Subject: Driverless pallet trucks for our sorting centres

Good morning,

We run the national post's parcel centres and are preparing a four-year framework tender for a driverless high-lift pallet truck. We expect to call off 300 a year. They will take pallets from the docks to floor lanes and low racks over two shifts, in aisles where people also walk.

Each truck must carry 1,600 kg at a load centre of 600 mm, on EN 13698-1 pallets (800 x 1,200 mm) entered from the 800 mm end. The openings there are 100 mm high and run from 72.5 to 300 mm either side of the middle. Pallets in the floor lanes stand 100 mm apart. The top of the upper rack beam is 2,500 mm above the floor.

Our doors and turning bays allow 1,100 mm of width, 2,800 mm of height with the forks down, and 2,600 mm of length including the pallet. The upper floor limits the empty truck, battery included, to 1,500 kg. Floors are level, dry concrete with steps of up to 4 mm at the joints, at 5 to 35 °C.

We need 6 km/h, and 0.15 m/s lifting with full load. Our chargers are 24 V. One person must be able to change a battery without a crane. Staff must also be able to drive the truck by hand, and the hand control must stand a 400 N push. ISO 3691-4 applies.

Bids are ranked on price, with a ceiling of EUR 55,000 a truck delivered. We pay no separate tooling charge. Bearings, seals and wheels must be catalogue items, so that we can tender the spares.

We assume a normal truck builder's works: machining, welding, plate cutting, bending, coating and assembly, with foundries, forges, plastics moulders and formers, extruders, gear cutters, hydraulics and electronics firms as suppliers.

Regards,
Fleet Procurement

## Design

**What 1,600 kg at 600 mm asks**

The load weighs 15.7 kN. To set a pallet on the 2,500 mm beam, the fork tops must pass 2,600 mm, because the forks bear 100 mm above the pallet's underside. I aim well above that, to leave room for sag. The cases that size the truck are full load at full height, full load at 6 km/h, and a 400 N push on the hand control.

**Carrying the load inside the wheelbase**

A counterbalanced truck needs nothing under the pallet. But its front axle would lie about 705 mm behind the load's centre. With its own centre 500 mm behind that axle, it needs 1,600 x 705 / 500 = 2,260 kg just to balance, against a limit of 1,500 kg. Legs beside the pallet would have to fit the 100 mm gaps in the floor lanes, and a leg with a 75 mm roller between its plates is 125 mm wide.

So the legs enter the pallet inside the forks. Each fork is an inverted channel, 188 mm wide and 60 mm deep, which passes its leg with 5.5 mm a side. In the pallet opening it has 23.5 mm on the inside and 16 mm on the outside. Lowered, its top is at 90 mm under a 100 mm opening.

The load axle is 1,400 mm behind the drive wheel, and the load's centre lies 65 mm inside it. A load therefore adds weight to the drive end: 15.7 x 65 / 1,400 = 0.7 kN. The axle carries about 18.7 kN on four rollers. The sprung castor bears only 2.8 kN, against 6.5 kN on the drive wheel, so the right leg's rollers take more, about 5.8 kN each; they are rated at 700 kg.

**A mast that passes the door**

A fixed mast would be simplest. The carriage's upper roller sits at 655 mm, so lifting the forks 2,560 mm needs rails about 3,260 mm high, and the door allows 2,800. A two-stage mast stands 2,260 mm high. Its inner stage rises 1,420 mm, and leaf chains lift the carriage twice as far, to a fork top of 2,930 mm.

The rails are rolled sections, drawn as 120 x 45 x 15 mm channels and listed as S355. The load's moment on the carriage rollers is 15.7 kN x 705 mm over a spacing of 480 mm, or 11.5 kN on each; the rollers are rated at 60 kN. At the root each fork takes 7.85 kN x 600 mm. Two 20 mm bars inside the channel bring its section modulus to about 38,000 mm³, so the stress is about 124 MPa.

**Lifting at 0.15 m/s**

With chains the plungers lift everything on the carriage twice over. Taking the carriage at 157 kg and the inner mast at 154 kg, they must give 2 x 1,757 x 9.81 + 154 x 9.81 = 36 kN. Two 40 mm plungers do that at 143 bar; the relief valve opens at 180. At 75 mm/s they take 0.19 l/s, which a 4 cm³ pump delivers at about 2,830 rpm. That is 2.7 kW of oil power from a 3.2 kW unit, which leaves little for losses. A hose-burst valve on each cylinder guards against a dropped load.

**One wheel that drives, steers and brakes**

Rolling resistance at 2% of 2,850 kg is 560 N, or 64 N m at a 230 mm wheel. The motor and its 21:1 gearbox give 150 N m. At 140 rpm the truck runs at 6.1 km/h.

Turning a standing wheel 90 mm wide under 7 kN asks about 95 N m at a friction of 0.6. The steering motor gives 45 N m through 5:1, or 225 N m before losses; I count on 200. A four-point slewing bearing carries the unit. The traction motor stands still on its carrier, so its heavy leads never flex.

A rigid second wheel at the drive end could lift the drive wheel at a floor joint. A sprung castor moves 8 mm each way, and at 60 N/mm a 4 mm step changes its load by only 240 N. The load rollers sit in pairs on rockers.

**Battery across the body**

A battery lifted out upwards needs a crane. This one lies across the truck and rolls out to the right on six rollers. It weighs 250 kg and holds 270 Ah at 24 V. A spring latch holds it, and a switch stops the truck unless the latch pin is fully down.

**Seeing people, and hiding behind the load**

Two safety scanners hang at the front corners, inside steel guards. A third looks out under the raised forks, 135 mm above the floor. The navigation laser stands on the roof. A safety controller removes drive power, closes the brake and shuts the lowering valve by two channels.

For hand driving, a tiller swivels 90° each way and tilts 72°; it brakes near both ends of its tilt. Pushed rearwards when upright, 400 N acts 380 mm above the hinge. That puts 2.9 kN on each of the two stop screws, 26 mm from the hinge.

**What the price ceiling decides**

With no tooling charge, castings and large moulds have to earn their cost from 300 trucks a year. The chassis, mast ties and carriage are therefore mostly laser-cut S355 plate, welded; S235 serves the lighter frame above. Hood, top cover, lid and console are formed from 4 mm ABS and trimmed by router, which needs only simple tools. Injection moulding is kept for smaller pieces, such as the tiller shells, thumbwheels and hood pockets, in PC-ABS.

Motors, gearbox, slewing bearing, wheels, rollers, seals, scanners and controllers are bought. That also serves the wish for catalogue spares.

**Leads that move and leads that don't**

The battery leads are 70 mm² for a lasting 220 A. Cables to the console and lamps rise behind the post covers. The carriage cable, 6.5 mm thick, runs over a sheave of 136 mm root diameter to a sprung clamp. A tee feeds both cylinders through equal hoses.

**Building and servicing it**

The chassis is welded and coated, then takes rollers, castor, drive unit, controls, pump and overhead frame. The carriage goes up into the inner mast before its screwed foot tie closes the end. Lowered, the inner mast would overhang the hoisting eye. For the hoist it therefore stands 400 mm higher, on two 20 mm pins with clips, from the works' hoisting gear, through the rails of both masts. They carry 154 + 2 x 157 = 468 kg, or 2.3 kN each; over the 49 mm between the rails' webs that makes 113 N m, or about 143 MPa. Once the mast stands on the chassis with its bolts in loosely, the crane lifts the inner mast off the pins by its head tie. Only then do they come out; the inner mast is let down, and plugs close the outer holes. The complete mast is hoisted on, shifted until the forks clear the legs evenly, shimmed, bolted, and then reamed and dowelled. The tiller's arm is built on its bridge plate on a bench, and its head follows on the truck. Battery and covers come last; cables go in as their places are reached.

The wheel bolts are reached through a hole in the front skirt, with the bumper off and the wheel at full lock. Castor shims come out as the drive tyre wears.

**Check against the brief**

Three needs below are still missed: deeper in the floor lanes, where floor joints cross, and in speed on a worn tyre. The model that follows has no cure for them, and that holds up its release.

- Load of 1,600 kg: the rollers hold by calculation, and so does the fork's full section at rest. The weaker welds and tenons at its root, and their fatigue, must be worked out before release; the other pieces, and stability at full height, to be tested.
- Pallet: met. 100 mm gaps: met for the first pallet of a lane, since forks and legs stay within the pallet's width. Deeper in, the scanner guards would have only 2 mm a side between the neighbouring pallets, so there it is missed. I'd ask the buyer whether lanes can be filled and emptied row by row, so that no truck goes between pallets. If they can't, narrower guards with the scanners further in have to be worked out.
- Rack beam: met. The raised pallet's underside is at 2,830 mm, and the tips sag an estimated 30 mm.
- Width 996 mm, height 2,505 mm, length with pallet 2,317 mm: met, against 1,100, 2,800 and 2,600 mm. A lowered tiller stretches the length to about 2,540 mm or, turned sideways, the width to about 1,005 mm, still within the limits.
- Mass: met on an estimate of 1,250 kg; to be weighed.
- 6 km/h: met by calculation on a new tyre, but only with the forks lifted between about 160 and 500 mm; outside that the safety controller allows 0.3 m/s. Forks first, it also hangs on the braking test below. Worn by 10 mm, the drive tyre gives only 5.5 km/h: missed, unless the motor may turn at 3,200 rpm. Lifting speed: to be tested, given the thin power margin; if it falls short, a stronger pump unit is needed.
- Floor steps: met at a single joint. With only one leg on a 4 mm step the castor has to move 4 x 535 / 380 = 5.6 mm, down for the right leg and up for the left, and tyre wear takes up to 2 mm more before a shim comes out. That makes 7.6 mm, and it has 8 mm each way. Where joints cross, drive wheel and right leg can both stand 4 mm high, which asks 4 + 5.6 = 9.6 mm: missed, until the castor has about 12 mm each way.
- 24 V: met. Battery change without a crane: it needs a roller trolley 197 mm high, which isn't in the model yet; one person's push to be tested. At the lasting 220 A a charge is gone within 1.2 hours, so the mean current over two shifts, and the spare batteries, must be worked out.
- Driving by hand: met, with the tiller. 400 N push, 5 to 35 °C and ISO 3691-4: to be tested.
- Catalogue bearings, seals and wheels: met. A recess 3 mm deep in the drive carrier centres a plain catalogue slewing bearing. Dowels would save some machining, but the bearing would have to be ordered with two holes for them.
- 300 a year: the processes suit it. Price: not costed; plate work and formed covers serve it.

Some weak spots stay open. Only one wheel brakes, and travelling forks first and empty it needs an estimated friction of 0.60, so dusty floors need a test. The rear scanner's field must cover the stopping distance measured there; if it can't, the truck must go slower forks first. The carriage rollers press the rails at an estimated 650 MPa, past the first yield of S355 at 1.67 x 355 = 593 MPa; harder rails or wider rollers are needed, unless a shakedown sum clears these. Below about 150 mm of lift the carriage or pallet hides the rear scanner, so it is muted over the first 160 mm and the truck creeps at 0.3 m/s. Driverless and forks first, the safety controller ends that creep after 1.3 m, little more than a pallet's length, and allows it only once the scanner, under raised forks, has found the way clear up to the pallet. Nobody who steps in meanwhile is seen, so the fork tips need a safety-rated sensor, unless the risk assessment shows otherwise.

design.py (build123d, millimetres) builds the pieces and their assembly, and ends with product, the parts list, where each made piece names the folder of its shop programs. Its other words: bodies: what moves as one, the first standing still; joins: how the copies of a body hold; joints: a tree, each at 0 in the pose drawn; stops: copies that meet at the end of a range; loops: pins that close a linkage; couples: gears, screws, belts and cables; rolls: how it runs on the floor; springs: their two ends; cables: drawn only; order: each copy with the way it comes from, and how far; show: about six seconds of the product at work; along: threaded on before the wire is fixed; carries: the load of its use; yearly: how many are made in a year; spec: the ratings, loads, sizes and flows of such a product; drives: what moves each axis; tools: tool points with their payload; harnesses: wires and cables with their ends, holds and runs, cut to length; tolerances: datums, sizes and fits that matter, by piece. Part 1 of 7:

FILE: design.py
import math
from collections import defaultdict
from functools import cache

from build123d import *

# Driverless high-lift pallet truck, 1600 kg. x runs across, y from the chassis nose to the fork tips.
# Plates are drawn flat, from the truck's datum lines; masts and carriage are drawn lowered.

# ---------------------------------------------------------------- main sizes
HALF, CLEARANCE = 400, 30  # half the body's width; room under the chassis
PANEL_Y, BULKHEAD_Y, WALL_Y = 290, 390, 730  # side panel's front edge, bulkhead's front, rear wall's back
SKIRT_TOP, DECK_Z, RIM_Z, COVER_Z = 290, 339, 918, 945
DRIVE_X, CASTOR_X, DRIVE_Y = -255, 280, 235  # track 535
WHEEL_D, WHEEL_W = 230, 90
LEG_X, LEG_W, LEG_TOP, AXLE_Y = 190, 125, 82, 1635
MAST_X, MAST_Y, MAST_TOP = 350, 865, 2260
STROKE, RAISED = 1420, 130  # the inner mast's travel, and where it stands; the forks go twice as far
FORK_FACE, FORK_L, FORK_W, FORK_H, FORK_TOP = 970, 1150, 188, 60, 90
POST_X, POST_W, COLUMN_Y, BEAM_Z, ROOF_Z = 355, 60, 680, 1885, 2255
TILLER_Y, HINGE_Z, ARM_LEAN, HEAD_RISE, TILT, SWIVEL = 135, 1015, 22, 38, 72, 90  # at full lock the tiller meets its lower stop just above the hood

CLEAR = {3: 3.4, 4: 4.5, 5: 5.5, 6: 6.6, 8: 9, 10: 11, 12: 13.5, 16: 17.5}  # ISO 273, medium
UP, DOWN, RIGHT, LEFT, REAR, FRONT = (0, 0, 1), (0, 0, -1), (1, 0, 0), (-1, 0, 0), (0, 1, 0), (0, -1, 0)
SIDES = (-1, 1)
CUT, DRAFT = Mode.SUBTRACT, 1
SHUT_OFF, ROOT_R = 3, 1.5  # of mouldings: the lean of an edge along which steel shuts on steel; the radius in inside corners
EDGE_BREAK = 0.3  # on cut edges that a hand meets, before welding and coating
PIN_SEAT, PIN_SLIP = 7.98, 8.05  # reamed, to grip a dowel 8 m6 by 0.03, or to slip over it
S355, S235, C45, CRMO, IRON = "structural steel S355", "mild steel S235", "steel C45", "alloy steel 42CrMo4", "ductile iron"
GREY, MAST_GREY, DARK, WHITE = "#b4b7ba paint", "#a3a8a6 paint", "#303234 paint", "#e2e4e4 paint"
ORANGE, LIGHT, SLATE, BLACK, RED = "#ff8208 plastic", "#bcc0c3 plastic", "#4b5056 plastic", "#1c1d1f plastic", "#d8352f plastic"
ZINC = "zinc steel"


# ---------------------------------------------------------------- sketches and features
def sin(degrees):
    return math.sin(math.radians(degrees))


def cos(degrees):
    return math.cos(math.radians(degrees))


def rect(x0, x1, y0, y1, r=0):
    (x0, x1), (y0, y1) = sorted((x0, x1)), sorted((y0, y1))
    return [(x0, y0, r), (x1, y0, r), (x1, y1, r), (x0, y1, r)]


def both(half):
    """The corners of a symmetric outline, or a symmetric pattern, from its right half."""
    return [*half, *[(-p[0], *p[1:]) for p in reversed(half) if p[0]]]


def circle_of(count, pitch_d, start=0, about=(0, 0)):
    return [(about[0] + pitch_d / 2 * cos(start + 360 * k / count), about[1] + pitch_d / 2 * sin(start + 360 * k / count)) for k in range(count)]


def grid(wide, high, about=(0, 0)):
    return sorted({(about[0] + i * wide / 2, about[1] + j * high / 2) for i in SIDES for j in SIDES})


def shifted(spots, by):
    return [(x + by[0], y + by[1]) for x, y in spots]


def sized(d, spots):
    return [(x, y, d) for x, y in spots]


def path(corners, closed=True):
    """Lines through corners (x, y) or (x, y, radius), with a tangent arc at each radius."""
    edges, ends = [], []
    for k, corner in enumerate(corners):
        here, radius = Vector(corner[:2]), corner[2] if len(corner) > 2 else 0
        if not radius:
            ends.append((here, None, here))
            continue
        back, on = ((Vector(corners[(k + step) % len(corners)][:2]) - here).normalized() for step in SIDES)
        half = back.get_angle(on) / 2
        reach = radius * cos(half) / sin(half)
        ends.append((here + back * reach, here + (back + on).normalized() * (radius / sin(half) - radius), here + on * reach))
    for k, (start, middle, end) in enumerate(ends):
        if middle is not None:
            edges.append(Edge.make_three_point_arc(start, middle, end))
        following = ends[(k + 1) % len(ends)][0]
        if (closed or k < len(ends) - 1) and (following - end).length > 1e-6:
            edges.append(Edge.make_line(end, following))
    return Wire(edges)


def blank(corners, holes=(), windows=(), on=Plane.XY):
    """A sketch: an outline less round holes (x, y, diameter) and windows."""
    def area(points):
        turn = sum(a[0] * b[1] - b[0] * a[1] for a, b in zip(points, [*points[1:], points[0]]))
        return Face(path(points if turn > 0 else points[::-1]))

    with BuildSketch(on) as sketch:
        add(area(corners))
        for window in windows:
            add(area(window), mode=CUT)
        for d in {hole[2] for hole in holes}:
            with Locations(*[hole[:2] for hole in holes if hole[2] == d]):
                Circle(d / 2, mode=CUT)
    return sketch.sketch


def inset(corners, by, closed=True):
    """The same corners with every side moved to its left, and the radii to suit."""
    moved = []
    for k, corner in enumerate(corners):
        here = Vector(corner[:2])
        come, go = (here - Vector(corners[k - 1][:2])).normalized(), (Vector(corners[(k + 1) % len(corners)][:2]) - here).normalized()
        if not closed:
            come, go = (go, go) if k == 0 else (come, come) if k == len(corners) - 1 else (come, go)
        spot = here + Vector(-come.Y - go.Y, come.X + go.X) * (by / (1 + come.dot(go)))
        radius = corner[2] if len(corner) > 2 else 0
        moved.append((spot.X, spot.Y, radius and radius - by * math.copysign(1, come.cross(go).Z)))
    return moved


def folded(corners, thickness, on=Plane.XY):
    """The section of a bent sheet, which lies to the left of the line through the corners."""
    return blank([*corners, *inset(corners, thickness, closed=False)[::-1]], on=on)


def turned(*steps):
    """The half section of a round piece, from (diameter, z) or (diameter, z, chamfer)."""
    spots, corners = [Vector(step[0] / 2, step[1]) for step in steps], []
    for k, step in enumerate(steps):
        ways = [(spots[(k + side) % len(spots)] - spots[k]).normalized() * step[2] for side in SIDES] if len(step) > 2 else [Vector()]
        corners += [((spots[k] + way).X, (spots[k] + way).Y) for way in ways]
    return blank(corners, on=Plane.XZ)


def ring(bore, outside, z0, z1, edge=0):
    return turned(*[(d, z, edge) if edge and d else (d, z) for d, z in ((bore, z0), (outside, z0), (outside, z1), (bore, z1))])


def hexagon(across_flats, z=0):
    return blank(circle_of(6, across_flats / cos(30)), on=Plane.XY.offset(z))


def block(x0, x1, y0, y1, z0, z1, r=0, mode=Mode.ADD):
    """A pad or pocket with upright corners of radius r."""
    extrude(blank(rect(x0, x1, y0, y1, r), on=Plane.XY.offset(z0)), z1 - z0, mode=mode)


def boss(d, length, *starts, way=UP, mode=Mode.ADD):
    add([Solid.make_cylinder(d / 2, length, Plane(Vector(start), z_dir=way)) for start in starts], mode=mode)


def drill(d, depth, *starts, way=UP):
    boss(d, depth, *starts, way=way, mode=CUT)


def drafted(d, length, *starts, way=UP, mode=Mode.ADD):
    """A moulded boss or well, which widens along its way."""
    add([Solid.make_cone(d / 2, d / 2 + length * sin(DRAFT), length, Plane(Vector(start), z_dir=way)) for start in starts], mode=mode)


def blind_thread(d, pitch, depth, *starts, way=UP):
    """A tapped hole, and its core hole three pitches deeper."""
    drill(d, depth, *starts, way=way)
    drill(round(d - pitch + 0.001, 1), depth + 3 * pitch, *starts, way=way)


def lifted(spots, z):
    return [(x, y, z) for x, y in spots]


def inside_corners(part):
    """The edges at which two faces meet in a hollow angle."""
    solid, normals = part.solid(), defaultdict(list)
    for face in solid.faces():
        for edge in face.edges():
            normals[edge].append(face.normal_at(edge @ 0.5))
    creases = {edge: two[0] - two[-1] for edge, two in normals.items() if two[0].get_angle(two[-1]) > 20}
    return [edge for edge, aside in creases.items() if solid.is_inside(edge @ 0.5 + aside.normalized() * 0.05)]


# ---------------------------------------------------------------- places and the parts list
def at(x=0, y=0, z=0, way=UP, x_way=None):
    """A place whose own z points the given way."""
    return Location(Plane((x, y, z), x_dir=x_way or (REAR if way[0] else RIGHT), z_dir=way))


def lengthwise(x, thickness=0):
    """For a plate drawn in (y, z), with its middle at x."""
    return at(x - thickness / 2, way=RIGHT)


def across(y):
    """For a plate drawn in (x, z), with its back at y."""
    return at(y=y, way=FRONT)


def pair(z0, z1):
    """Left and right place of a piece that is drawn in plan for the right side and turned over for the left."""
    return [at(z=z1, way=DOWN, x_way=LEFT), at(z=z0)]


def spread(frames, spots, z=0, flip=False):
    frames = frames if isinstance(frames, list) else [frames]
    return [frame * at(x, y, z, DOWN if flip else UP) for frame in frames for x, y in spots]


def outward(frame, x, y=0, z=0):
    return [frame * at(s * x, y, z, (s, 0, 0), (0, s, 0)) for s in SIDES]


def point(place, x=0, y=0, z=0):
    return [round(v, 3) for v in (place * Pos(x, y, z)).position]


def heading(place, way=UP):
    return [round(v, 6) + 0 for v in (place * Pos(*way)).position - place.position]


PIECES, PLACES, BODIES = {}, {}, defaultdict(list, chassis=[])


def listed(name, entry, places, body):
    PIECES[name], PLACES[name] = entry, places if isinstance(places, list) else [places]
    bodies = body if isinstance(body, list) else [body]
    for k in range(len(PLACES[name])):
        BODIES[bodies[k * len(bodies) // len(PLACES[name])]].append(f"{name}-{k + 1}")


def made(name, material, finish, places, body="chassis", **more):
    listed(name, {"folder": name.lower().replace(" ", "_"), "material": material, "finish": finish, **more}, places, body)


def bought(name, what, finish, grams, places, body="chassis", material="steel", **more):
    listed(name, {"bought": what, "finish": finish, "material": material, "grams": grams, **more}, places, body)


def standard(name, what, places, body="chassis", **more):
    listed(name, {"bought": what, **more}, places, body)


def placed(name, piece):
    return [Part(piece.wrapped.Moved(place.wrapped)) for place in PLACES[name]]


def numbered(name, count):
    return [f"{name} {k + 1}" for k in range(count)]


PITCH = {3: 0.5, 4: 0.7, 5: 0.8, 6: 1, 8: 1.25, 10: 1.5, 12: 1.75, 16: 2}  # ISO 261, coarse


def threads(d, spots, z0, z1, male=False, pitch=None):
    return [{"male": male, "d": d, "pitch": pitch or PITCH[d], "from": [x, y, z0], "to": [x, y, z1]} for x, y in spots]


CENTRE = [(0, 0)]

# ---------------------------------------------------------------- standard parts
CAP_HEAD = {3: (5.5, 2.5), 4: (7, 3), 5: (8.5, 4), 6: (10, 5), 8: (13, 6), 10: (16, 8), 12: (18, 10)}  # ISO 4762: head, key
BUTTON_HEAD = {4: (7.6, 2.5), 5: (9.5, 3), 6: (10.5, 4), 8: (14, 5)}  # ISO 7380: head, key
HEX_HEAD = {8: (13, 5.3), 10: (16, 6.4), 12: (18, 7.5), 16: (24, 10)}  # ISO 4017: flats, height
NUT = {6: (10, 5.2), 8: (13, 6.8), 16: (24, 14.8)}  # ISO 4032: flats, height
CIRCLIP = {25: (23.9, 1.2), 30: (28.6, 1.5), 35: (33, 1.5)}  # DIN 471: groove, thickness


def make_cap_screw(d, length):
    head, key = CAP_HEAD[d]
    with BuildPart() as screw:
        revolve(turned((0, -length), (d, -length, 0.4), (d, 0), (head, 0), (head, d, d / 10), (0, d)))
        extrude(hexagon(key, d), -0.55 * d, mode=CUT)
    return screw.part


def make_button_screw(d, length):
    head, key = BUTTON_HEAD[d]
    with BuildPart() as screw:
        revolve(blank([(0, -length), (d / 2, -length), (d / 2, 0), (head / 2, 0), (head / 2, 0.55 * d, 0.42 * d), (0, 0.55 * d)], on=Plane.XZ))
        extrude(hexagon(key, 0.55 * d), -0.35 * d, mode=CUT)
    return screw.part


def make_countersunk_screw(d, length):
    with BuildPart() as screw:
        revolve(turned((0, -length), (d, -length, 0.6), (d, -0.62 * d), (2.24 * d, 0), (0, 0)))
        extrude(hexagon(BUTTON_HEAD[d][1]), -0.4 * d, mode=CUT)
    return screw.part


def make_hex_bolt(d, length):
    flats, high = HEX_HEAD[d]
    with BuildPart() as bolt:
        extrude(hexagon(flats), high)
        revolve(turned((0, -length), (d, -length, 0.6), (d, 0), (0, 0)))
    return bolt.part


def make_tapping_screw(d, length):
    with BuildPart() as screw:
        revolve(turned((0, -length), (0.2 * d, -length), (d, 0.8 * d - length), (d, 0), (1.9 * d, 0), (1.9 * d, 0.8 * d, 0.3 * d), (0, 0.8 * d)))
        with Locations((0, 0, 0.8 * d)):
            Box(d, 0.2 * d, 0.8 * d, mode=CUT)
            Box(0.2 * d, d, 0.8 * d, mode=CUT)
    return screw.part


def make_set_screw(d, length):
    with BuildPart() as screw:
        revolve(turned((0, -length), (d, -length, d / 10), (d, 0), (0, 0)))
        extrude(hexagon(d / 2), -d / 2, mode=CUT)
    return screw.part


def make_nut(d):
    with BuildPart() as nut:
        extrude(hexagon(NUT[d][0]), NUT[d][1])
        Hole(d / 2)
    return nut.part


def make_dowel(d, length):
    with BuildPart() as dowel:
        revolve(ring(0, d, 0, length, d / 10))
    return dowel.part


def make_ring(bore, outside, width):
    """A bearing's ring, a bush, a shim or a seal."""
    with BuildPart() as plain:
        revolve(ring(bore, outside, 0, width))
    return plain.part


def make_lip_seal(shaft, seat, width):
    """Its lips are drawn as they stand free."""
    with BuildPart() as seal:
        revolve(turned((shaft + 0.4, 0), (seat, 0), (seat + 0.6, width), (seat - 3, width), (seat - 4, 2.5), (shaft + 4, 2.5), (shaft + 3, width), (shaft - 1, width)))
    return seal.part


def make_circlip(shaft):
    groove, thick = CIRCLIP[shaft]
    with BuildPart() as clip:
        revolve(ring(groove, groove + 6, 0, thick))
        block(-6, 6, groove / 2, groove / 2 + 4.5, 0, thick, 1)
        block(-2, 2, 0, groove, 0, thick, mode=CUT)
        drill(2, thick, *grid(8, 0, (0, groove / 2 + 2.2)))
    return clip.part


def make_key(length):
    """DIN 6885 A, 6 x 6, lying along z on its seat at x = 0."""
    with BuildPart() as key:
        extrude(blank(rect(-3, 3, 0, length, 3), on=Plane.YZ), 6)
    return key.part


def make_grommet(hole, wall):
    with BuildPart() as grommet:
        revolve(turned((hole - 5, -3, 1), (hole + 6, -3, 1), (hole + 6, 0), (hole, 0), (hole, wall), (hole + 6, wall), (hole + 6, wall + 3, 1), (hole - 5, wall + 3, 1)))
    return grommet.part


# ---------------------------------------------------------------- hood and covers
SKIN = 4  # wall of the formed covers
TRIM = Plane.XY.offset(-8)  # a formed sheet runs on to here, and is trimmed at z = 0
HOOD_FOOT, HOOD_TOP, HOOD_EDGE, HOOD_CORNER = 294, 965, 916, 120
HOOD_ROWS = [(250, 24, 401), (480, 26, 398), (680, 31, 394), (830, 42, 391), (970, 65, 388)]  # z, front, half width
HOOD_RIM_Y, HOOD_RAKE = 103, 7  # the side edges lie in a plane that leans back
HOOD = Plane((0, HOOD_RIM_Y, HOOD_FOOT), x_dir=RIGHT, z_dir=(0, -cos(HOOD_RAKE), sin(HOOD_RAKE)))
SWELL_Y, SWELL = 4, both([(256, 200, 14), (214, 622, 14)])  # the raised middle panel: its face and outline
SWELL_ROOT_Y, SWELL_ROOT = 44, both([(290, 190, 22), (236, 700, 22)])
NOTCH_X0, NOTCH_X1, NOTCH_Z = 197, 299, 800
HOOD_SCREWS, SERVICE_SOCKET = both([(173, 333)]), (-160, 565, 125.85)
BRIDGE_Z, BRIDGE_T = 888, 8  # top of the plate that carries tiller and covers


@cache
def hood_body(wall):
    """The hood's outside, or with a wall the tool that it is formed on."""
    with BuildPart() as body:
        loft([blank(inset(both([(half, front, HOOD_CORNER), (half, 260)]), wall), on=Plane.XY.offset(z)) for z, front, half in HOOD_ROWS])
        split(bisect_by=Plane.XY.offset(HOOD_TOP - wall), keep=Keep.BOTTOM)
        fillet([edge for edge in body.edges().group_by(Axis.Z)[-1] if edge.center().Y < 250], 32 - wall)
        with BuildPart():
            swell = loft([blank(inset(edge, wall / 2), on=Plane((0, y + wall, wall / 4), x_dir=RIGHT, z_dir=FRONT)) for edge, y in ((SWELL, SWELL_Y), (SWELL_ROOT, SWELL_ROOT_Y))])
            fillet(swell.faces().sort_by(Axis.Y)[0].edges(), 12 - wall)
    return body.part


def hood_trim():
    """The line that the router follows, seen square to the hood's rim."""
    def up(y, z):
        return round(HOOD.to_local_coords(Vector(0, y, z)).Y)

    foot, sill, edge = up(SWELL_Y, HOOD_FOOT + 10), up(40, NOTCH_Z), up(55, HOOD_EDGE)
    return both([(450, foot), (450, 720), (NOTCH_X1, 720), (NOTCH_X1, sill, 12), (NOTCH_X0, sill, 12), (NOTCH_X0, edge, 6)])


def make_hood():
    with BuildPart() as hood:
        add(HOOD.to_local_coords(hood_body(0)))
        add(HOOD.to_local_coords(hood_body(SKIN)), mode=CUT)
        extrude(blank(hood_trim()), 200, mode=Mode.INTERSECT)
        drill(10, 60, *HOOD_HOLES)
        drill(22.3, 200, SERVICE_SOCKET[:2])
    return hood.part


HOOD_HOLES = [HOOD.to_local_coords(Vector(x, SWELL_Y + SKIN / 2, z)) - Vector(0, 0, 30) for x, z in HOOD_SCREWS]
made("Hood", "ABS", ORANGE, Location(HOOD))
standard("Hood washer", "ISO7089 M8", spread(across(SWELL_Y), HOOD_SCREWS), finish="blackened steel")
standard("Hood screw", "ISO7380 M8x16", spread(across(SWELL_Y), HOOD_SCREWS, 1.6), finish="blackened steel")


HOOD_LEAN, CATCH_SCREWS = 7.5, grid(44, 0, (0, 86))  # a magnet holds the hood's top
HOOD_MAGNET = at(0, 50, 862, (0, cos(HOOD_LEAN), -sin(HOOD_LEAN)))


def make_hood_catch():
    y, z = point(HOOD_MAGNET, z=7)[1:]
    corner, foot = ((y + (BRIDGE_Z + rise - z) * sin(HOOD_LEAN) / cos(HOOD_LEAN), rise) for rise in (3, -44))
    with BuildPart() as catch:
        extrude(folded([(95, 3), (*corner, 6), foot], 3, Plane.YZ), 31, both=True)
        drill(CLEAR[5], 3, *CATCH_SCREWS)
        drill(CLEAR[6], 3, min(shifted(TILLER_SENSOR_SCREWS, (0, TILLER_Y))))  # clears the tip of the tiller sensor's screw
    return catch.part


made("Hood catch", S235, ZINC, at(z=BRIDGE_Z))
standard("Hood catch screw", "ISO4762 M5x10", spread(at(), CATCH_SCREWS, BRIDGE_Z + 3))
bought("Hood magnet", "flat pot magnet 25 x 7, 100 N", ZINC, 25, HOOD_MAGNET)


def make_service_socket():
    with BuildPart() as socket:
        revolve(turned((0, -22), (22, -22), (22, 0), (35, 0), (35, 5, 1), (28, 5), (28, 12, 2), (0, 12)))
    return socket.part


ON_HOOD = Location(HOOD) * at(*SERVICE_SOCKET, (0, sin(0.9), cos(0.9)), RIGHT)
bought("Service socket", "panel socket 22 mm with screw cap, CAN", BLACK, 18, ON_HOOD, material="PA6", threads=threads(22, CENTRE, 0, -22, True, 1.5))
bought("Socket nut", "panel nut M22 x 1.5", BLACK, 2, ON_HOOD * at(z=-SKIN - 0.05, way=DOWN), material="PA6", threads=threads(22, CENTRE, 0, 4, pitch=1.5))

POCKET_FLOOR, POCKET_SEAT, POCKET_BACK, POCKET_BOSS_Z, POCKET_SCREWS = 90, 106, 122, 872, [(232, 148), (264, 148)]
POCKET_X = (NOTCH_X0 + NOTCH_X1) / 2


@cache
def pocket_edge(wall, lean):
    """The outside; with a wall, the hollow behind it. That leaves two low cheeks under the top, whose edges lean"""
    half, foot, top = (NOTCH_X1 - NOTCH_X0 - 1) / 2, NOTCH_Z + 1, 931
    outside = [(half, foot, 13), (half, top, 1.5)]
    past, cheek = 3 * wall - lean, top - 2.5 * wall - lean
    hollow = [(half + past, foot - past, 13), (half + past, cheek), (half - wall, cheek), (half - wall, top - wall, wall)]
    return [(POCKET_X + x, *rest) for x, *rest in both(hollow if wall else outside)]


def pocket_body(wall):
    """Closes the notch that a side arm would swing in."""
    x0, x1, z0 = NOTCH_X0 + 1, NOTCH_X1 - 1, NOTCH_Z + 2
    mouth = [(x0 + 12, z0 + 10, 8), (x1 - 16, z0 + 10, 8), (x1 - 6, 914, 8), (x0 + 8, 914, 8)]
    floor = [(x0 + 22, z0 + 50, 8), (x1 - 26, z0 + 50, 8), (x1 - 18, 904, 8), (x0 + 18, 904, 8)]
    with BuildPart() as body:
        loft([blank(inset(pocket_edge(wall, lean), by), on=Plane.XZ.offset(-y)) for y, by, lean in ((POCKET_BACK, 0, 0), (30, 1.2, 4.5))])
        add(hood_body(wall and SKIN), mode=Mode.INTERSECT)
        with BuildPart(mode=CUT):
            cup = loft([blank(inset(mouth, -wall), on=Plane.XZ.offset(-34)), blank(inset(floor, -0.8 * wall), on=Plane.XZ.offset(-POCKET_FLOOR - wall))])
            fillet(cup.faces().sort_by(Axis.Y)[-1].edges(), ROOT_R + wall)
    return body.part


def make_right_pocket():
    bosses = [(x, POCKET_SEAT, POCKET_BOSS_Z) for x, _ in POCKET_SCREWS]
    with BuildPart() as pocket:
        add(pocket_body(0))
        add(pocket_body(3), mode=CUT)
        fillet(inside_corners(pocket.part), ROOT_R)
        drafted(7, POCKET_SEAT - POCKET_FLOOR - 2, *bosses, way=FRONT)
        drafted(2.5, 20, *[(x, POCKET_FLOOR + 2.5, z) for x, _, z in bosses], way=REAR, mode=CUT)
    return pocket.part


def make_pocket_bracket():
    with BuildPart() as bracket:
        extrude(folded([(160, 3), (POCKET_SEAT, 3, 6), (POCKET_SEAT, -24)], 3, Plane.YZ), 26, both=True)
        drill(CLEAR[5], 3, *shifted(POCKET_SCREWS, (-POCKET_X, 0)))
        drill(3.9, 3, *[(x - POCKET_X, POCKET_SEAT, POCKET_BOSS_Z - BRIDGE_Z) for x, _ in POCKET_SCREWS], way=REAR)
    return bracket.part


def make_left_pocket():
    with BuildPart() as pocket:
        mirror(make_right_pocket(), Plane.YZ)
    return pocket.part


made("Right pocket", "PC-ABS", LIGHT, at())
made("Left pocket", "PC-ABS", LIGHT, at())
made("Pocket bracket", S235, ZINC, [at(s * POCKET_X, z=BRIDGE_Z) for s in SIDES])
standard("Pocket screw", "TAPPING 3.5x13", [at(x, POCKET_SEAT + 3, POCKET_BOSS_Z, REAR) for x, _ in sorted(both(POCKET_SCREWS))])
standard("Pocket bracket screw", "ISO4762 M5x10", spread(at(), both(POCKET_SCREWS), BRIDGE_Z + 3))

COVER_PLAN = both([(195, 55, 18), (195, 125, 6), (297, 125, 18), (297, 192, 6), (384, 192, 18), (384, BULKHEAD_Y + 3, 18)])
NOSE_HALF, NOSE_SEAM, NOSE_SCREWS = 100, 0.5, both([(78, 115)])  # the cover is parted at the tiller, so that it comes off with the tiller in place
COVER_SCREWS = both([(330, 310), (110, 200)]) + NOSE_SCREWS
DISPLAY_AT, KEY_AT, STOP_AT = (-205, 245), (125, 265), (240, 245)
COVER_HOLES = [(0, TILLER_Y, 84), (*DISPLAY_AT, 52), (*KEY_AT, 22.3), (*STOP_AT, 22.3), *sized(CLEAR[6], COVER_SCREWS)]  # 22.3: IEC 60947-5-1


@cache
def top_cover_body(wall):
    with BuildPart() as body:
        loft([blank(inset(COVER_PLAN, wall - 1), on=TRIM), blank(inset(COVER_PLAN, wall + 3), on=Plane.XY.offset(COVER_Z - RIM_Z - (wall or 0.1)))])
        fillet(body.edges().group_by(Axis.Z)[-1], 10 - wall)
    return body.part


def whole_cover():
    add(top_cover_body(0))
    add(top_cover_body(SKIN), mode=CUT)
    split(bisect_by=Plane.XY)
    for x, y, d in COVER_HOLES:
        drill(d, 40, (x, y))


def make_top_cover():
    with BuildPart() as cover:
        whole_cover()
        block(-NOSE_HALF - NOSE_SEAM, NOSE_HALF + NOSE_SEAM, 0, TILLER_Y + NOSE_SEAM, 0, 40, 6, CUT)
    return cover.part


def make_cover_nose():
    with BuildPart() as nose:
        whole_cover()
        block(-NOSE_HALF, NOSE_HALF, 0, TILLER_Y, 0, 40, 6, Mode.INTERSECT)
    return nose.part


def make_cover_spacer():
    with BuildPart() as spacer:
        extrude(hexagon(13), COVER_Z - SKIN - BRIDGE_Z)
        blind_thread(6, 1, 14, (0, 0, 0))
        blind_thread(6, 1, 14, (0, 0, COVER_Z - SKIN - BRIDGE_Z), way=DOWN)
    return spacer.part


made("Top cover", "ABS", SLATE, at(z=RIM_Z))
made("Cover nose", "ABS", SLATE, at(z=RIM_Z))
made("Cover spacer", "free-cutting steel 11SMnPb30", ZINC, spread(at(), COVER_SCREWS, BRIDGE_Z))
standard("Spacer screw", "ISO4762 M6x16", spread(at(), COVER_SCREWS, BRIDGE_Z - BRIDGE_T, flip=True))
standard("Cover washer", "ISO7089 M6", spread(at(), COVER_SCREWS, COVER_Z), finish="blackened steel")
standard("Cover screw", "ISO7380 M6x16", spread(at(), COVER_SCREWS, COVER_Z + 1.6), finish="blackened steel")

LID_HALF, LID_BACK, LID_HIGH, LID_FALL = 390, 676, 48, 3
LID_PIVOT, LID_OPEN = (646, 934), 74  # y, z and degrees
LID_PLAN = rect(-LID_HALF, LID_HALF, BULKHEAD_Y + 5, LID_BACK, 20)
LID_TRAY = rect(-250, 250, 440, 600, 30)  # a sunk tray for papers stiffens the lid
LID_PULL = rect(-50, 50, 466, 506, 8)
LID_SLOPE, TRAY_Z = Plane((0, BULKHEAD_Y, LID_HIGH), x_dir=RIGHT, z_dir=(0, sin(LID_FALL), cos(LID_FALL))), 22
LID_LUG_X, LID_LUG_T, LID_LUG_SCREWS = 377, 5, [(-14, -10), (-20, -28)]
LEAF_X, LEAF_SCREWS = 332, (222, 240)  # along the lid's slope
LID_SCREWS = [(s * LEAF_X, run) for s in SIDES for run in LEAF_SCREWS]


@cache
def battery_lid_body(wall):
    slope = LID_SLOPE.offset(-wall)
    with BuildPart() as body:
        loft([blank(inset(LID_PLAN, wall), on=TRIM), blank(inset(LID_PLAN, wall + 4), on=Plane.XY.offset(LID_HIGH + 2))])
        split(bisect_by=slope, keep=Keep.BOTTOM)
        loft([blank(inset(LID_TRAY, 14 - 0.45 * wall), on=Plane.XY.offset(TRAY_Z - wall)), blank(inset(LID_TRAY, -14 - 0.45 * wall), on=Plane.XY.offset(54 - wall))], mode=CUT)
        fillet(body.faces().sort_by(Axis((0, 0, 0), slope.z_dir))[-1].edges(), 12 - wall)
    return body.part


def make_battery_lid():
    with BuildPart() as lid:
        add(battery_lid_body(0))
        add(battery_lid_body(SKIN), mode=CUT)
        split(bisect_by=Plane.XY)
        extrude(blank(LID_PULL), LID_HIGH, mode=CUT)
        drill(CLEAR[4], SKIN, *[LID_SLOPE.from_local_coords(spot) for spot in LID_SCREWS], way=-LID_SLOPE.z_dir)
    return lid.part


def make_lid_pull():
    """A cup; the fingers hook under the lip along its front."""
    with BuildPart() as pull:
        extrude(blank(inset(LID_PULL, -6)), 2)
        extrude(blank(inset(LID_PULL, 0.5)), -24)
        extrude(blank(inset(LID_PULL, 2.5)), -22, mode=CUT)
        block(-47, 47, LID_PULL[0][1] + 14, LID_PULL[2][1] - 3, 0, 2, 5, CUT)
    return pull.part


def make_right_lid_hinge():
    """Flange and friction barrel, drawn about the lid's pivot; its pilot stands in the lug."""
    with BuildPart() as case:
        extrude(blank([(9, 9, 8), (-9, 9, 8), (-27, -20, 6), (-26, -34, 3), (-15, -34, 3), (-13, -17), (9, -6, 5)], sized(CLEAR[4], LID_LUG_SCREWS), on=Plane.YZ.offset(LID_LUG_X)), -2)
        boss(16, 32, (LID_LUG_X, 0, 0), way=LEFT)
        boss(7.9, 4, (LID_LUG_X, 0, 0), way=RIGHT)
        drill(8.1, 26, (LID_LUG_X - 32, 0, 0), way=RIGHT)
    return case.part


def make_right_hinge_leaf():
    under = Plane(Pos(0, -LID_PIVOT[0], RIM_Z - LID_PIVOT[1]) * Location(LID_SLOPE.offset(-SKIN)))
    with BuildPart() as leaf:
        extrude(blank(rect(LEAF_X - 12, LEAF_X + 12, LEAF_SCREWS[0] - 8, 264, 3), sized(4, LID_SCREWS[2:]), on=under), -5)
        block(LEAF_X - 12, LEAF_X + 12, -5, 5, 0, 11)
        boss(16, 24.9, (LEAF_X - 12, 0, 0), way=RIGHT)
        boss(8, 50, (LEAF_X - 12, 0, 0), way=RIGHT)
    return leaf.part


def make_left_lid_hinge():
    with BuildPart() as case:
        mirror(make_right_lid_hinge(), Plane.YZ)
    return case.part


def make_left_hinge_leaf():
    with BuildPart() as leaf:
        mirror(make_right_hinge_leaf(), Plane.YZ)
    return leaf.part


made("Battery lid", "ABS", SLATE, at(z=RIM_Z), "lid")
ON_LID, LID_AXIS = at(z=RIM_Z) * Location(LID_SLOPE), at(0, *LID_PIVOT)
for hand, spots in (("Left", LID_SCREWS[:2]), ("Right", LID_SCREWS[2:])):  # the lid's weight asks 1.5 N m of the two at most
    torque_hinge, on_leaf = f"constant torque hinge 1 N m, flange and leaf, {hand.lower()} hand", LID_AXIS.inverse() * ON_LID
    bought(f"{hand} lid hinge", torque_hinge, ZINC, 45, LID_AXIS)
    bought(f"{hand} hinge leaf", torque_hinge, ZINC, 95, LID_AXIS, "lid",
           threads=[{"male": False, "d": 4, "pitch": PITCH[4], "from": point(on_leaf, *spot, -SKIN), "to": point(on_leaf, *spot, -SKIN - 5)} for spot in spots])
standard("Lid hinge screw", "ISO4762 M4x6", [at(s * (LID_LUG_X - 2), y, z, (-s, 0, 0)) for s in SIDES for y, z in shifted(LID_LUG_SCREWS, LID_PIVOT)])
bought("Lid washer", "EPDM washer 4.3 x 12 x 1", "black rubber", 0.1, spread(ON_LID, LID_SCREWS), "lid", "rubber EPDM")  # the formed sheet can creep under them
standard("Lid screw", "ISO7380 M4x10", spread(ON_LID, LID_SCREWS, 1), "lid", finish="blackened steel")
bought("Lid pull", "recessed pull for a cut-out 100 x 40, ABS", SLATE, 24, at(z=RIM_Z + TRAY_Z), "lid", "ABS")

# ---------------------------------------------------------------- console
CONSOLE_LEAN, CONSOLE_DEEP, BACK_T = 35, 140, 5
CONSOLE_GAP = 1.5  # the formed shell seats on its spacers, and its rim stays clear of the back
CONSOLE = Location(Plane((0, COLUMN_Y - 4, 1838), x_dir=RIGHT, z_dir=(0, -cos(CONSOLE_LEAN), -sin(CONSOLE_LEAN))))
CONSOLE_RIM = both([(242, -5, 30), (242, 140, 120), (142, 500, 30)])
CONSOLE_FACE = both([(188, 94, 24), (188, 170, 100), (102, 480, 24)])
SERVICE_PANEL = both([(129, 103, 8), (66, 467, 16)])
SERVICE_WINDOW = both([(92, 142, 15), (42, 420, 15)])
SERVICE_SCREWS = both([(112, 120), (54, 450)])


@cache
def console_shell_body(wall):
    with BuildPart() as body:
        loft([blank(inset(CONSOLE_RIM, 1.1 * wall), on=TRIM), blank(inset(CONSOLE_FACE, 0.7 * wall), on=Plane((0, -0.18 * wall, CONSOLE_DEEP - wall)))])
        fillet(body.edges().group_by(Axis.Z)[-1], 14 - wall)
    return body.part


def make_console_shell():
    with BuildPart() as shell:
        add(console_shell_body(0))
        add(console_shell_body(SKIN), mode=CUT)
        split(bisect_by=Plane.XY.offset(CONSOLE_GAP))
        extrude(blank(SERVICE_WINDOW), CONSOLE_DEEP, mode=CUT)
        drill(CLEAR[5], CONSOLE_DEEP, *SERVICE_SCREWS)
    return shell.part


def make_service_panel():
    with BuildPart() as panel:
        extrude(blank(SERVICE_PANEL, sized(CLEAR[5], SERVICE_SCREWS)), 3)
    return panel.part


def make_console_spacer():
    with BuildPart() as spacer:
        extrude(hexagon(13), CONSOLE_DEEP - SKIN)
        blind_thread(5, 0.8, 14, (0, 0, 0))
        blind_thread(5, 0.8, 14, (0, 0, CONSOLE_DEEP - SKIN), way=DOWN)
    return spacer.part


made("Console shell", "ABS", LIGHT, CONSOLE)
made("Service panel", "ABS", ORANGE, CONSOLE * at(z=CONSOLE_DEEP))
made("Console spacer", "free-cutting steel 11SMnPb30", ZINC, spread(CONSOLE, SERVICE_SCREWS))
standard("Console screw", "ISO7380 M5x16", spread(CONSOLE, SERVICE_SCREWS, CONSOLE_DEEP + 3))
standard("Console spacer screw", "ISO4762 M5x12", spread(CONSOLE, SERVICE_SCREWS, -BACK_T, flip=True))


# ---------------------------------------------------------------- chassis, MAG-welded
PLATE, CHEEK, BULKHEAD_T, WALL_T, DECK_T = 8, 6, 10, 12, 12
INSIDE, BAY = HALF - PLATE, HALF - PLATE - CHEEK
BAY_Y0, BAY_Y1, SILL_Z, WALL_TOP = BULKHEAD_Y + BULKHEAD_T, WALL_Y - WALL_T, 177, 912
SKIRT_R, BUMPER_PAD_T = 100, 20
BUMPER_BOLTS, STRAP_BOLT = both([(180, 240), (162, 90)]), (262, 160)
SCANNER_ENTRY = (140, 160)  # y, z of the scanner cable's hole
CARRIER_BOLTS = [(-35, -160), (50, -162), (-107, 127), (107, 127)]  # from the steering axis
CASTOR_BOLTS, SHELF_Z, RIB_X = grid(105, 80, (CASTOR_X, DRIVE_Y)), 210, 150
CHEEK_SCREW = (250, 815)  # y, z; it closes the thread for a side arm
PANEL_BOLTS = [(-362, 415), (-362, 725), (172, 415), (172, 780), (-170, 858)]
PUMP_AT = (285, 275, 560)  # foot of the valve block
PUMP_FEET = grid(170, 160, (0, -5))  # on the block's flange
PUMP_MOUNTS = shifted(PUMP_FEET, PUMP_AT[::2])
SOCKET_AT, EARTHING_AT = (128, 845), (55, 80)  # battery socket and antistatic strap
SOCKET_W, SOCKET_H, SOCKET_L, SOCKET_SCREWS = 70, 33, 75, grid(96, 0)  # SB350
COLUMN_WAYS, LOW_WAYS, LATCH_WAY = [(348, 858)], [(0, 145), (100, 105)], (-45, 893)  # cable and hose holes in the bulkhead
WALL_WAYS, HOSE_WAY, TEE_AT = [LOW_WAYS[0], (-70, 145)], rect(LOW_WAYS[1][0] - 32, LOW_WAYS[1][0] + 8, 116, 165, 15), (0, 480)  # in and on the rear wall
TEE_SCREWS, MAST_SWITCH_AT, CARRIAGE_SWITCH_AT, MAST_SWITCH_SCREWS = grid(36, 0, (0, 22)), (-110, 350), (-48, 400), grid(52, 0)
HOSE_D, HOSE_LIFT, HOSE_CLAMP_H, HOSE_CLAMP_SCREWS, CLIP_SCREW = 14, 27.5, 47, grid(0, 26), [(0, 14)]
HOSE_CLAMPS = {"rib": at(RIB_X - 5, 265, 250, LEFT, UP), "leg": at(LEG_X - LEG_W / 2, 625, LOW_WAYS[1][1], LEFT, REAR), "wall": at(36, WALL_Y, 270, REAR, (-sin(20), 0, cos(20)))}
CLIPS = {"scanner": at(0, 560, SILL_Z - PLATE, DOWN, REAR), "floor": at(-20, 560, SILL_Z - PLATE, DOWN, FRONT), "wall": at(WALL_WAYS[1][0], WALL_Y, 225, REAR, DOWN)}
DECK_WAYS = [(-60, 82), (215, 82), (40, 275), (110, 265)]
SAFETY_AT, HORN_AT, CABLE_RAIL_AT = (80, 150), (275, 110), (-31, 240)  # on the deck
RETAINER_X, RETAINER_T, RETAINER_Z, BATTERY_TOP = -100, 8, 790, 787
RETAINER_BOLTS = grid(70, 0, (RETAINER_X, 834))
POST_BOLTS = both([(POST_X, 220), (POST_X, 780)])
REAR_SCANNER_Z, REAR_SCANNER_SCREWS = 135, grid(76, 0, (0, 60))  # its plane lies under the 200 mm test piece of ISO 3691-4
BATTERY_Y0, BATTERY_Y1, BATTERY_HALF, BATTERY_PLAY = 410, 675, 394, 5
BATTERY_Y, BED_D, BED_L, BED_AXLE = (BATTERY_Y0 + BATTERY_Y1) / 2, 32, 200, 8  # the battery's rollers, and their axles across the flats
BED_ROLLERS, BED_SCREWS, BATTERY_Z = both([(x, BATTERY_Y) for x in (62, 190, 335)]), grid(0, BED_L + 24), SILL_Z + (BED_AXLE + BED_D) / 2
FOOT_Z, SOLE_Z, FOOT_Y = 97, 112, MAST_Y + 62
SOLE_BOLTS, CYLINDER_X, CYLINDER_Y, CHAIN_X = both([(62, 770)]) + both([(62, MAST_Y)]), 275, 762, 203
# The mast stands on its sole and is shifted in wide bolt holes until the forks clear the legs evenly. The gap under its lower tie is then shimmed,
# the bolts are tightened, and with the forks raised each dowel hole is drilled and reamed through both plates together
TIE_BOLTS, MAST_BOLT_HOLE, MAST_SHIM_T = both([(CHAIN_X, CYLINDER_Y)]), 20, 6
MAST_DOWELS, TIE_DOWELS, MAST_PIN_SEAT = both([(CYLINDER_X, MAST_Y)]), both([(160, CYLINDER_Y)]), 11.98
LEAD_X, LEAD_Z = 113, 75  # where the fork-tip sensors' leads pass the carriage
LEAD_NOTCHES = [rect(s * (LEAD_X - 14), s * (LEAD_X + 10), FOOT_Y - 32, FOOT_Y + 8, 4) for s in SIDES]
BRIDGE_BOLTS = both([(372, 225), (372, 280)])


def screw_points(place, screws):
    return [point(place, *spot) for spot in screws]


def make_skirt():
    with BuildPart() as skirt:
        extrude(folded([(-HALF, PANEL_Y), (-HALF, 0, SKIRT_R), (HALF, 0, SKIRT_R), (HALF, PANEL_Y)], PLATE, Plane.XY.offset(CLEARANCE)), SKIRT_TOP - CLEARANCE)
        drill(8, 2 * HALF, (-HALF, *STRAP_BOLT), way=RIGHT)
        drill(26, 2 * HALF, (-HALF, *SCANNER_ENTRY), way=RIGHT)
        drill(50, PLATE, (DRIVE_X, 0, WHEEL_D / 2 + WHEEL_BOLTS[0][0]), way=REAR)  # behind the bumper: a socket reaches the wheel bolts at full lock
    return skirt.part


def make_side_plate():
    with BuildPart() as plate:
        extrude(blank([(PANEL_Y, CLEARANCE), (WALL_Y, CLEARANCE), (WALL_Y, WALL_TOP, 6), (PANEL_Y, 938, 14)], windows=[rect(BATTERY_Y0 - BATTERY_PLAY, BATTERY_Y1 + BATTERY_PLAY, SILL_Z, 835, 8)]), PLATE)
    return plate.part


def make_cheek():
    def front(z):
        return round(HOOD_RIM_Y + 2 + (z - HOOD_FOOT) * sin(HOOD_RAKE) / cos(HOOD_RAKE))

    with BuildPart() as cheek:
        extrude(blank([(front(270), 270), (PANEL_Y + 20, 270), (PANEL_Y + 20, 934), (front(940), 940, 14)], [(*CHEEK_SCREW, 8)]), CHEEK)
    return cheek.part


def make_bulkhead():
    holes = sized(8, PANEL_BOLTS + PUMP_MOUNTS) + sized(6, [*shifted(SOCKET_SCREWS, SOCKET_AT), EARTHING_AT]) + sized(10, RETAINER_BOLTS) + sized(40, COLUMN_WAYS + LOW_WAYS) + [(*LATCH_WAY, 26)]
    x, z = SOCKET_AT
    window = inset(rect(x - SOCKET_W / 2, x + SOCKET_W / 2, z - SOCKET_H / 2, z + SOCKET_H / 2, 1), -2)
    with BuildPart() as plate:
        extrude(blank(rect(-INSIDE, INSIDE, CLEARANCE, RIM_Z - 0.1), holes, [window]), BULKHEAD_T)
    return plate.part


def make_rear_wall():
    x0, x1 = LEG_X - LEG_W / 2, LEG_X + LEG_W / 2
    edge = both([(x0 - 0.5, CLEARANCE), (x0 - 0.5, LEG_TOP), (x1 + 0.5, LEG_TOP), (x1 + 0.5, CLEARANCE), (INSIDE, CLEARANCE), (INSIDE, WALL_TOP)])
    holes = sized(12, POST_BOLTS) + sized(6, shifted(TEE_SCREWS, TEE_AT)) + sized(5, shifted(REAR_SCANNER_SCREWS, (0, REAR_SCANNER_Z)) + shifted(MAST_SWITCH_SCREWS, MAST_SWITCH_AT) + shifted(MAST_SWITCH_SCREWS, CARRIAGE_SWITCH_AT))
    holes += [(x, z, 6) for x, _, z in screw_points(HOSE_CLAMPS["wall"], HOSE_CLAMP_SCREWS)] + [(x, z, 5) for x, _, z in screw_points(CLIPS["wall"], CLIP_SCREW)]
    with BuildPart() as plate:
        extrude(blank(edge, holes + sized(40, WALL_WAYS), [HOSE_WAY]), WALL_T)
    return plate.part


def make_battery_floor():
    slots = [inset(rect(x - BED_D / 2, x + BED_D / 2, y - BED_L / 2, y + BED_L / 2, 1), -3) for x, y in BED_ROLLERS]
    screws = [spot for roller in BED_ROLLERS for spot in shifted(BED_SCREWS, roller)] + [spot[:2] for name in ("scanner", "floor") for spot in screw_points(CLIPS[name], CLIP_SCREW)]
    with BuildPart() as plate:
        extrude(blank(rect(-INSIDE, INSIDE, BAY_Y0, BAY_Y1), sized(5, screws), slots), PLATE)
    return plate.part


def make_deck():
    holes = sized(12, shifted(CARRIER_BOLTS, (DRIVE_X, DRIVE_Y))) + sized(40, DECK_WAYS) + [(DRIVE_X, DRIVE_Y, 270)] + sized(70, shifted([PINION_AT, FEELER_AT], (DRIVE_X, DRIVE_Y)))
    holes += sized(5, grid(186, 60, SAFETY_AT) + grid(76, 0, HORN_AT))
    with BuildPart() as deck:
        extrude(blank(both([(290, 46), (BAY, 135), (BAY, BULKHEAD_Y)]), holes, [rect(-HALF, DRIVE_X, DRIVE_Y - 75, DRIVE_Y + 75)]), DECK_T)
    return deck.part


def make_rib():
    holes = [(y, z, 6) for _, y, z in screw_points(HOSE_CLAMPS["rib"], HOSE_CLAMP_SCREWS)]
    with BuildPart() as rib:
        extrude(blank([(PLATE, 60), (BULKHEAD_Y, 60), (BULKHEAD_Y, DECK_Z - DECK_T), (50, DECK_Z - DECK_T), (PLATE, 270)], holes), 10)
    return rib.part


def make_gear_guard():  # shuts the gap under the hood off from the steering gears
    with BuildPart() as guard:
        extrude(folded([(2 - BAY, 137), (-289, 48, 8), (-20, 48)], 3), -65)
    return guard.part


def make_earthing_strap():  # it trails on the floor, and is drawn just clear of it
    with BuildPart() as strap:
        extrude(blank(rect(-12.5, 12.5, 3 - EARTHING_AT[1], 13, 3), [(0, 0, CLEAR[6])]), 3)
    return strap.part


def make_castor_shelf():
    with BuildPart() as shelf:
        extrude(blank(rect(RIB_X + 5, INSIDE, 170, BULKHEAD_Y), [*sized(10, CASTOR_BOLTS), (CASTOR_X, DRIVE_Y, CASTOR_POT + 1)]), 12)
    return shelf.part


def make_bumper_pad():
    with BuildPart() as pad:
        extrude(blank(both([(186, 56, 20), (200, 130), (200, 280, 6)]), sized(10, BUMPER_BOLTS), [rect(-130, 130, 100, 240, 20)]), BUMPER_PAD_T)
    return pad.part


def make_hood_tab():
    with BuildPart() as tab:
        extrude(blank(rect(-14, 14, -68, 16, 3), [(0, 0, 8)]), PLATE)
    return tab.part


def make_bridge_ledge():
    with BuildPart() as ledge:
        extrude(blank(rect(-14, 14, 205, 300), [(0, y, 8) for x, y in BRIDGE_BOLTS[:2]]), 15)
    return ledge.part


def make_lid_rail():
    with BuildPart() as rail:
        extrude(blank(rect(-INSIDE, INSIDE, COLUMN_Y + 4, BAY_Y1), windows=[rect(POST_X - 20, POST_X + 20, COLUMN_Y + 12, WALL_Y, 6)]), PLATE)
    return rail.part


def make_lid_lug():
    """A gooseneck about the lid's pivot; the rim of the open lid stops in its throat."""
    back, drop = BAY_Y1 - LID_PIVOT[0], LID_PIVOT[1] - RIM_Z
    low, high = ((reach * cos(LID_OPEN) - drop * sin(LID_OPEN), -reach * sin(LID_OPEN) - drop * cos(LID_OPEN)) for reach in (40, 17))
    with BuildPart() as lug:
        extrude(blank([(10, 10, 10), (-10, 10, 10), (-30, -20, 10), (-26, -62, 8), (back, -62), (back, low[1]), low, high, (10, -8, 8)], [(0, 0, 8.2), *sized(4, LID_LUG_SCREWS)]), LID_LUG_T)
    return lug.part


def make_cable_rail():  # the looms are tied to it
    with BuildPart() as rail:
        boss(16, 440, (0, 0, 0))
    return rail.part


def make_foot_plate():  # its seam to the rear wall is ground flush, for the mast's sole
    holes = sized(CLEAR[16], SOLE_BOLTS) + sized(26, both([(CYLINDER_X, CYLINDER_Y)])) + sized(MAST_PIN_SEAT, MAST_DOWELS)
    with BuildPart() as plate:
        extrude(blank(both([(HALF, WALL_Y), (HALF, 800, 30), (360, FOOT_Y, 20)]), holes, LEAD_NOTCHES), FOOT_Z - LEG_TOP)
    return plate.part


def make_foot_pad():  # takes the mast's bolts
    with BuildPart() as pad:
        extrude(blank(rect(-84, 84, 748, MAST_Y + 22, 12), sized(16, SOLE_BOLTS)), 20)
    return pad.part


def make_foot_apron():
    with BuildPart() as apron:
        extrude(folded([(HALF, WALL_Y), (HALF, 800, 20), (360, FOOT_Y, 20), (LEG_X + LEG_W / 2, FOOT_Y)], 6), LEG_TOP - CLEARANCE)
    return apron.part


def make_mast_ledge():
    with BuildPart() as ledge:
        extrude(blank(rect(-236, 236, WALL_Y, 790), sized(16, TIE_BOLTS) + sized(MAST_PIN_SEAT, TIE_DOWELS)), 20)
    return ledge.part


TANDEM, PIVOT_Z, ROLLER_D, ROLLER_W, LEG_BAR = 110, 50, 85, 75, 15
LEG_END, LEG_TIP, LEG_T, ROCK = AXLE_Y - 105, AXLE_Y + 133, 12, 4
LEG_GAP = LEG_W - 2 * LEG_BAR


def make_leg_bar():
    knee = [(BAY_Y1, LEG_TOP), (BAY_Y1, SILL_Z - PLATE), (BAY_Y0 + 70, SILL_Z - PLATE), (BAY_Y0, 108)]  # under the battery
    holes = [(AXLE_Y, PIVOT_Z, 20), *[(y, z, 6) for _, y, z in screw_points(HOSE_CLAMPS["leg"], HOSE_CLAMP_SCREWS)]]
    with BuildPart() as bar:
        extrude(blank([(BAY_Y0, CLEARANCE), (LEG_TIP - 50, CLEARANCE), (LEG_TIP, 42, 8), (LEG_TIP, LEG_TOP, 14), *knee], holes), LEG_BAR)
        drill(6, LEG_TOP - PIVOT_Z, (AXLE_Y, LEG_TOP, LEG_BAR / 2), way=FRONT)
    return bar.part


def make_leg_plate():
    with BuildPart() as plate:
        extrude(blank(rect(-LEG_GAP / 2, LEG_GAP / 2, BAY_Y0, LEG_END)), LEG_T)
    return plate.part


def make_leg_nose():
    with BuildPart() as nose:
        Box(25, 25, LEG_GAP)
    return nose.part


LEGS = [s * LEG_X for s in SIDES]
LEG_BARS = [x + s * (LEG_W - LEG_BAR) / 2 for x in LEGS for s in SIDES]
made("Bulkhead", S355, GREY, across(BAY_Y0))
made("Skirt", S355, GREY, at())
made("Side plate", S355, GREY, [lengthwise(s * (HALF - PLATE / 2), PLATE) for s in SIDES])
made("Cheek", S355, GREY, [lengthwise(s * (INSIDE - CHEEK / 2), CHEEK) for s in SIDES])
made("Rear wall", S355, GREY, across(WALL_Y))
made("Battery floor", S355, GREY, at(z=SILL_Z - PLATE))
made("Deck", S355, GREY, at(z=DECK_Z - DECK_T))
made("Gear guard", S235, GREY, at(z=DECK_Z - DECK_T))

made("Rib", S355, GREY, lengthwise(RIB_X, 10))
made("Castor shelf", S355, GREY, at(z=SHELF_Z))
made("Bumper pad", S355, GREY, across(0))
made("Hood tab", S355, GREY, spread(across(2 * PLATE), HOOD_SCREWS))
made("Bridge ledge", S355, GREY, [at(s * BRIDGE_BOLTS[0][0], z=BRIDGE_Z - BRIDGE_T - 15) for s in SIDES])
made("Lid rail", S355, GREY, at(z=WALL_TOP - PLATE))
made("Lid lug", S355, GREY, [LID_AXIS * lengthwise(s * (LID_LUG_X + LID_LUG_T / 2), LID_LUG_T) for s in SIDES])
made("Cable rail", S235, GREY, at(*CABLE_RAIL_AT, DECK_Z))
made("Foot plate", S355, GREY, at(z=LEG_TOP))
made("Foot pad", S355, GREY, at(z=LEG_TOP - 20))
made("Foot apron", S355, GREY, pair(CLEARANCE, LEG_TOP))
made("Mast ledge", S355, GREY, at(z=WALL_TOP - 20))
made("Leg bar", S355, GREY, [lengthwise(x, LEG_BAR) for x in LEG_BARS])
made("Leg plate", S355, GREY, [at(x, z=z) for x in LEGS for z in (CLEARANCE, LEG_TOP - LEG_T)])
made("Leg nose", S355, GREY, [at(x, LEG_TIP - 15, 58, RIGHT) for x in LEGS])
bought("Earthing strap", "antistatic strap, conductive rubber 25 x 3", "black rubber", 9, across(BULKHEAD_Y) * at(*EARTHING_AT), material="rubber")
standard("Earthing washer", "ISO7089 M6", across(BULKHEAD_Y) * at(*EARTHING_AT, 3))
standard("Earthing screw", "ISO4762 M6x12", across(BULKHEAD_Y) * at(*EARTHING_AT, 4.6))
bought("Cheek washer", "large washer ISO 7093 8.4 x 24 x 2", ZINC, 6, outward(at(), INSIDE, *CHEEK_SCREW))
standard("Cheek screw", "ISO7380 M8x10", outward(at(), INSIDE + 2, *CHEEK_SCREW), finish=ZINC)

# ---------------------------------------------------------------- load rollers and castor
ROCKER_TAIL, PIN_D, PIN_GROOVE = 120, 19.95, 17
ROCKER_X = ROLLER_W / 2 + 1 + PLATE / 2


def make_rocker_plate():
    """Its tail swings between the leg's plates, which limit the rocking."""
    drop, end = ROLLER_D / 2 - PIVOT_Z, TANDEM / 2 + 20
    top, low = ((z - PIVOT_Z - s * ROCKER_TAIL * sin(ROCK)) / cos(ROCK) for s, z in ((1, LEG_TOP - LEG_T), (-1, CLEARANCE + LEG_T)))
    edge = [(-ROCKER_TAIL, low), (-end - 15, low), (-end + 5, drop - 18, 14), (end, drop - 18, 16), (end, drop + 18, 16), (0, 22, 60), (-end, 14), (-ROCKER_TAIL, top)]
    with BuildPart() as plate:
        extrude(blank(edge, [(0, 0, 23), *sized(19.98, grid(TANDEM, 0, (0, drop)))]), PLATE)
    return plate.part


def make_rocker_pin():
    """One of its two set screws stands in the groove, so that it cannot walk out."""
    end, seat = LEG_W / 2, (LEG_W - LEG_BAR) / 2
    with BuildPart() as pin:
        revolve(turned((0, -end), (PIN_D, -end, 1), (PIN_D, seat - 3.5), (PIN_GROOVE, seat - 3.5), (PIN_GROOVE, seat + 3.5), (PIN_D, seat + 3.5), (PIN_D, end, 1), (0, end)))
    return pin.part


def make_roller_axle():
    with BuildPart() as axle:
        revolve(ring(0, 20.01, -ROCKER_X - PLATE / 2, ROCKER_X + PLATE / 2, 1))
    return axle.part


def make_load_roller():
    half, seat = ROLLER_W / 2, 46.99
    with BuildPart() as roller:
        revolve(turned((seat, -half), (ROLLER_D, -half, 3), (ROLLER_D, half, 3), (seat, half), (seat, half - 14), (41, half - 14), (41, 14 - half), (seat, 14 - half)))
    return roller.part


ROCKERS = ["left rocker", "right rocker"]
ROLLERS = [at(x, AXLE_Y + s * TANDEM / 2, ROLLER_D / 2, RIGHT) for x in LEGS for s in SIDES]
ROCKER_SIDES = [at(x + s * ROCKER_X - PLATE / 2, AXLE_Y, PIVOT_Z, RIGHT) for x in LEGS for s in SIDES]
ROLLER_BEARINGS = [roller * at(z=z) for roller in ROLLERS for z in (-ROLLER_W / 2, ROLLER_W / 2 - 14)]
made("Rocker plate", S355, ZINC, ROCKER_SIDES, ROCKERS)
made("Rocker pin", CRMO, "blackened steel", [at(x, AXLE_Y, PIVOT_Z, RIGHT) for x in LEGS])
made("Roller axle", CRMO, "blackened steel", ROLLERS, ROCKERS)
bought("Rocker bush", "wrapped plain bush 20 x 23 x 8", "bronze", 6, ROCKER_SIDES, ROCKERS, "bronze")
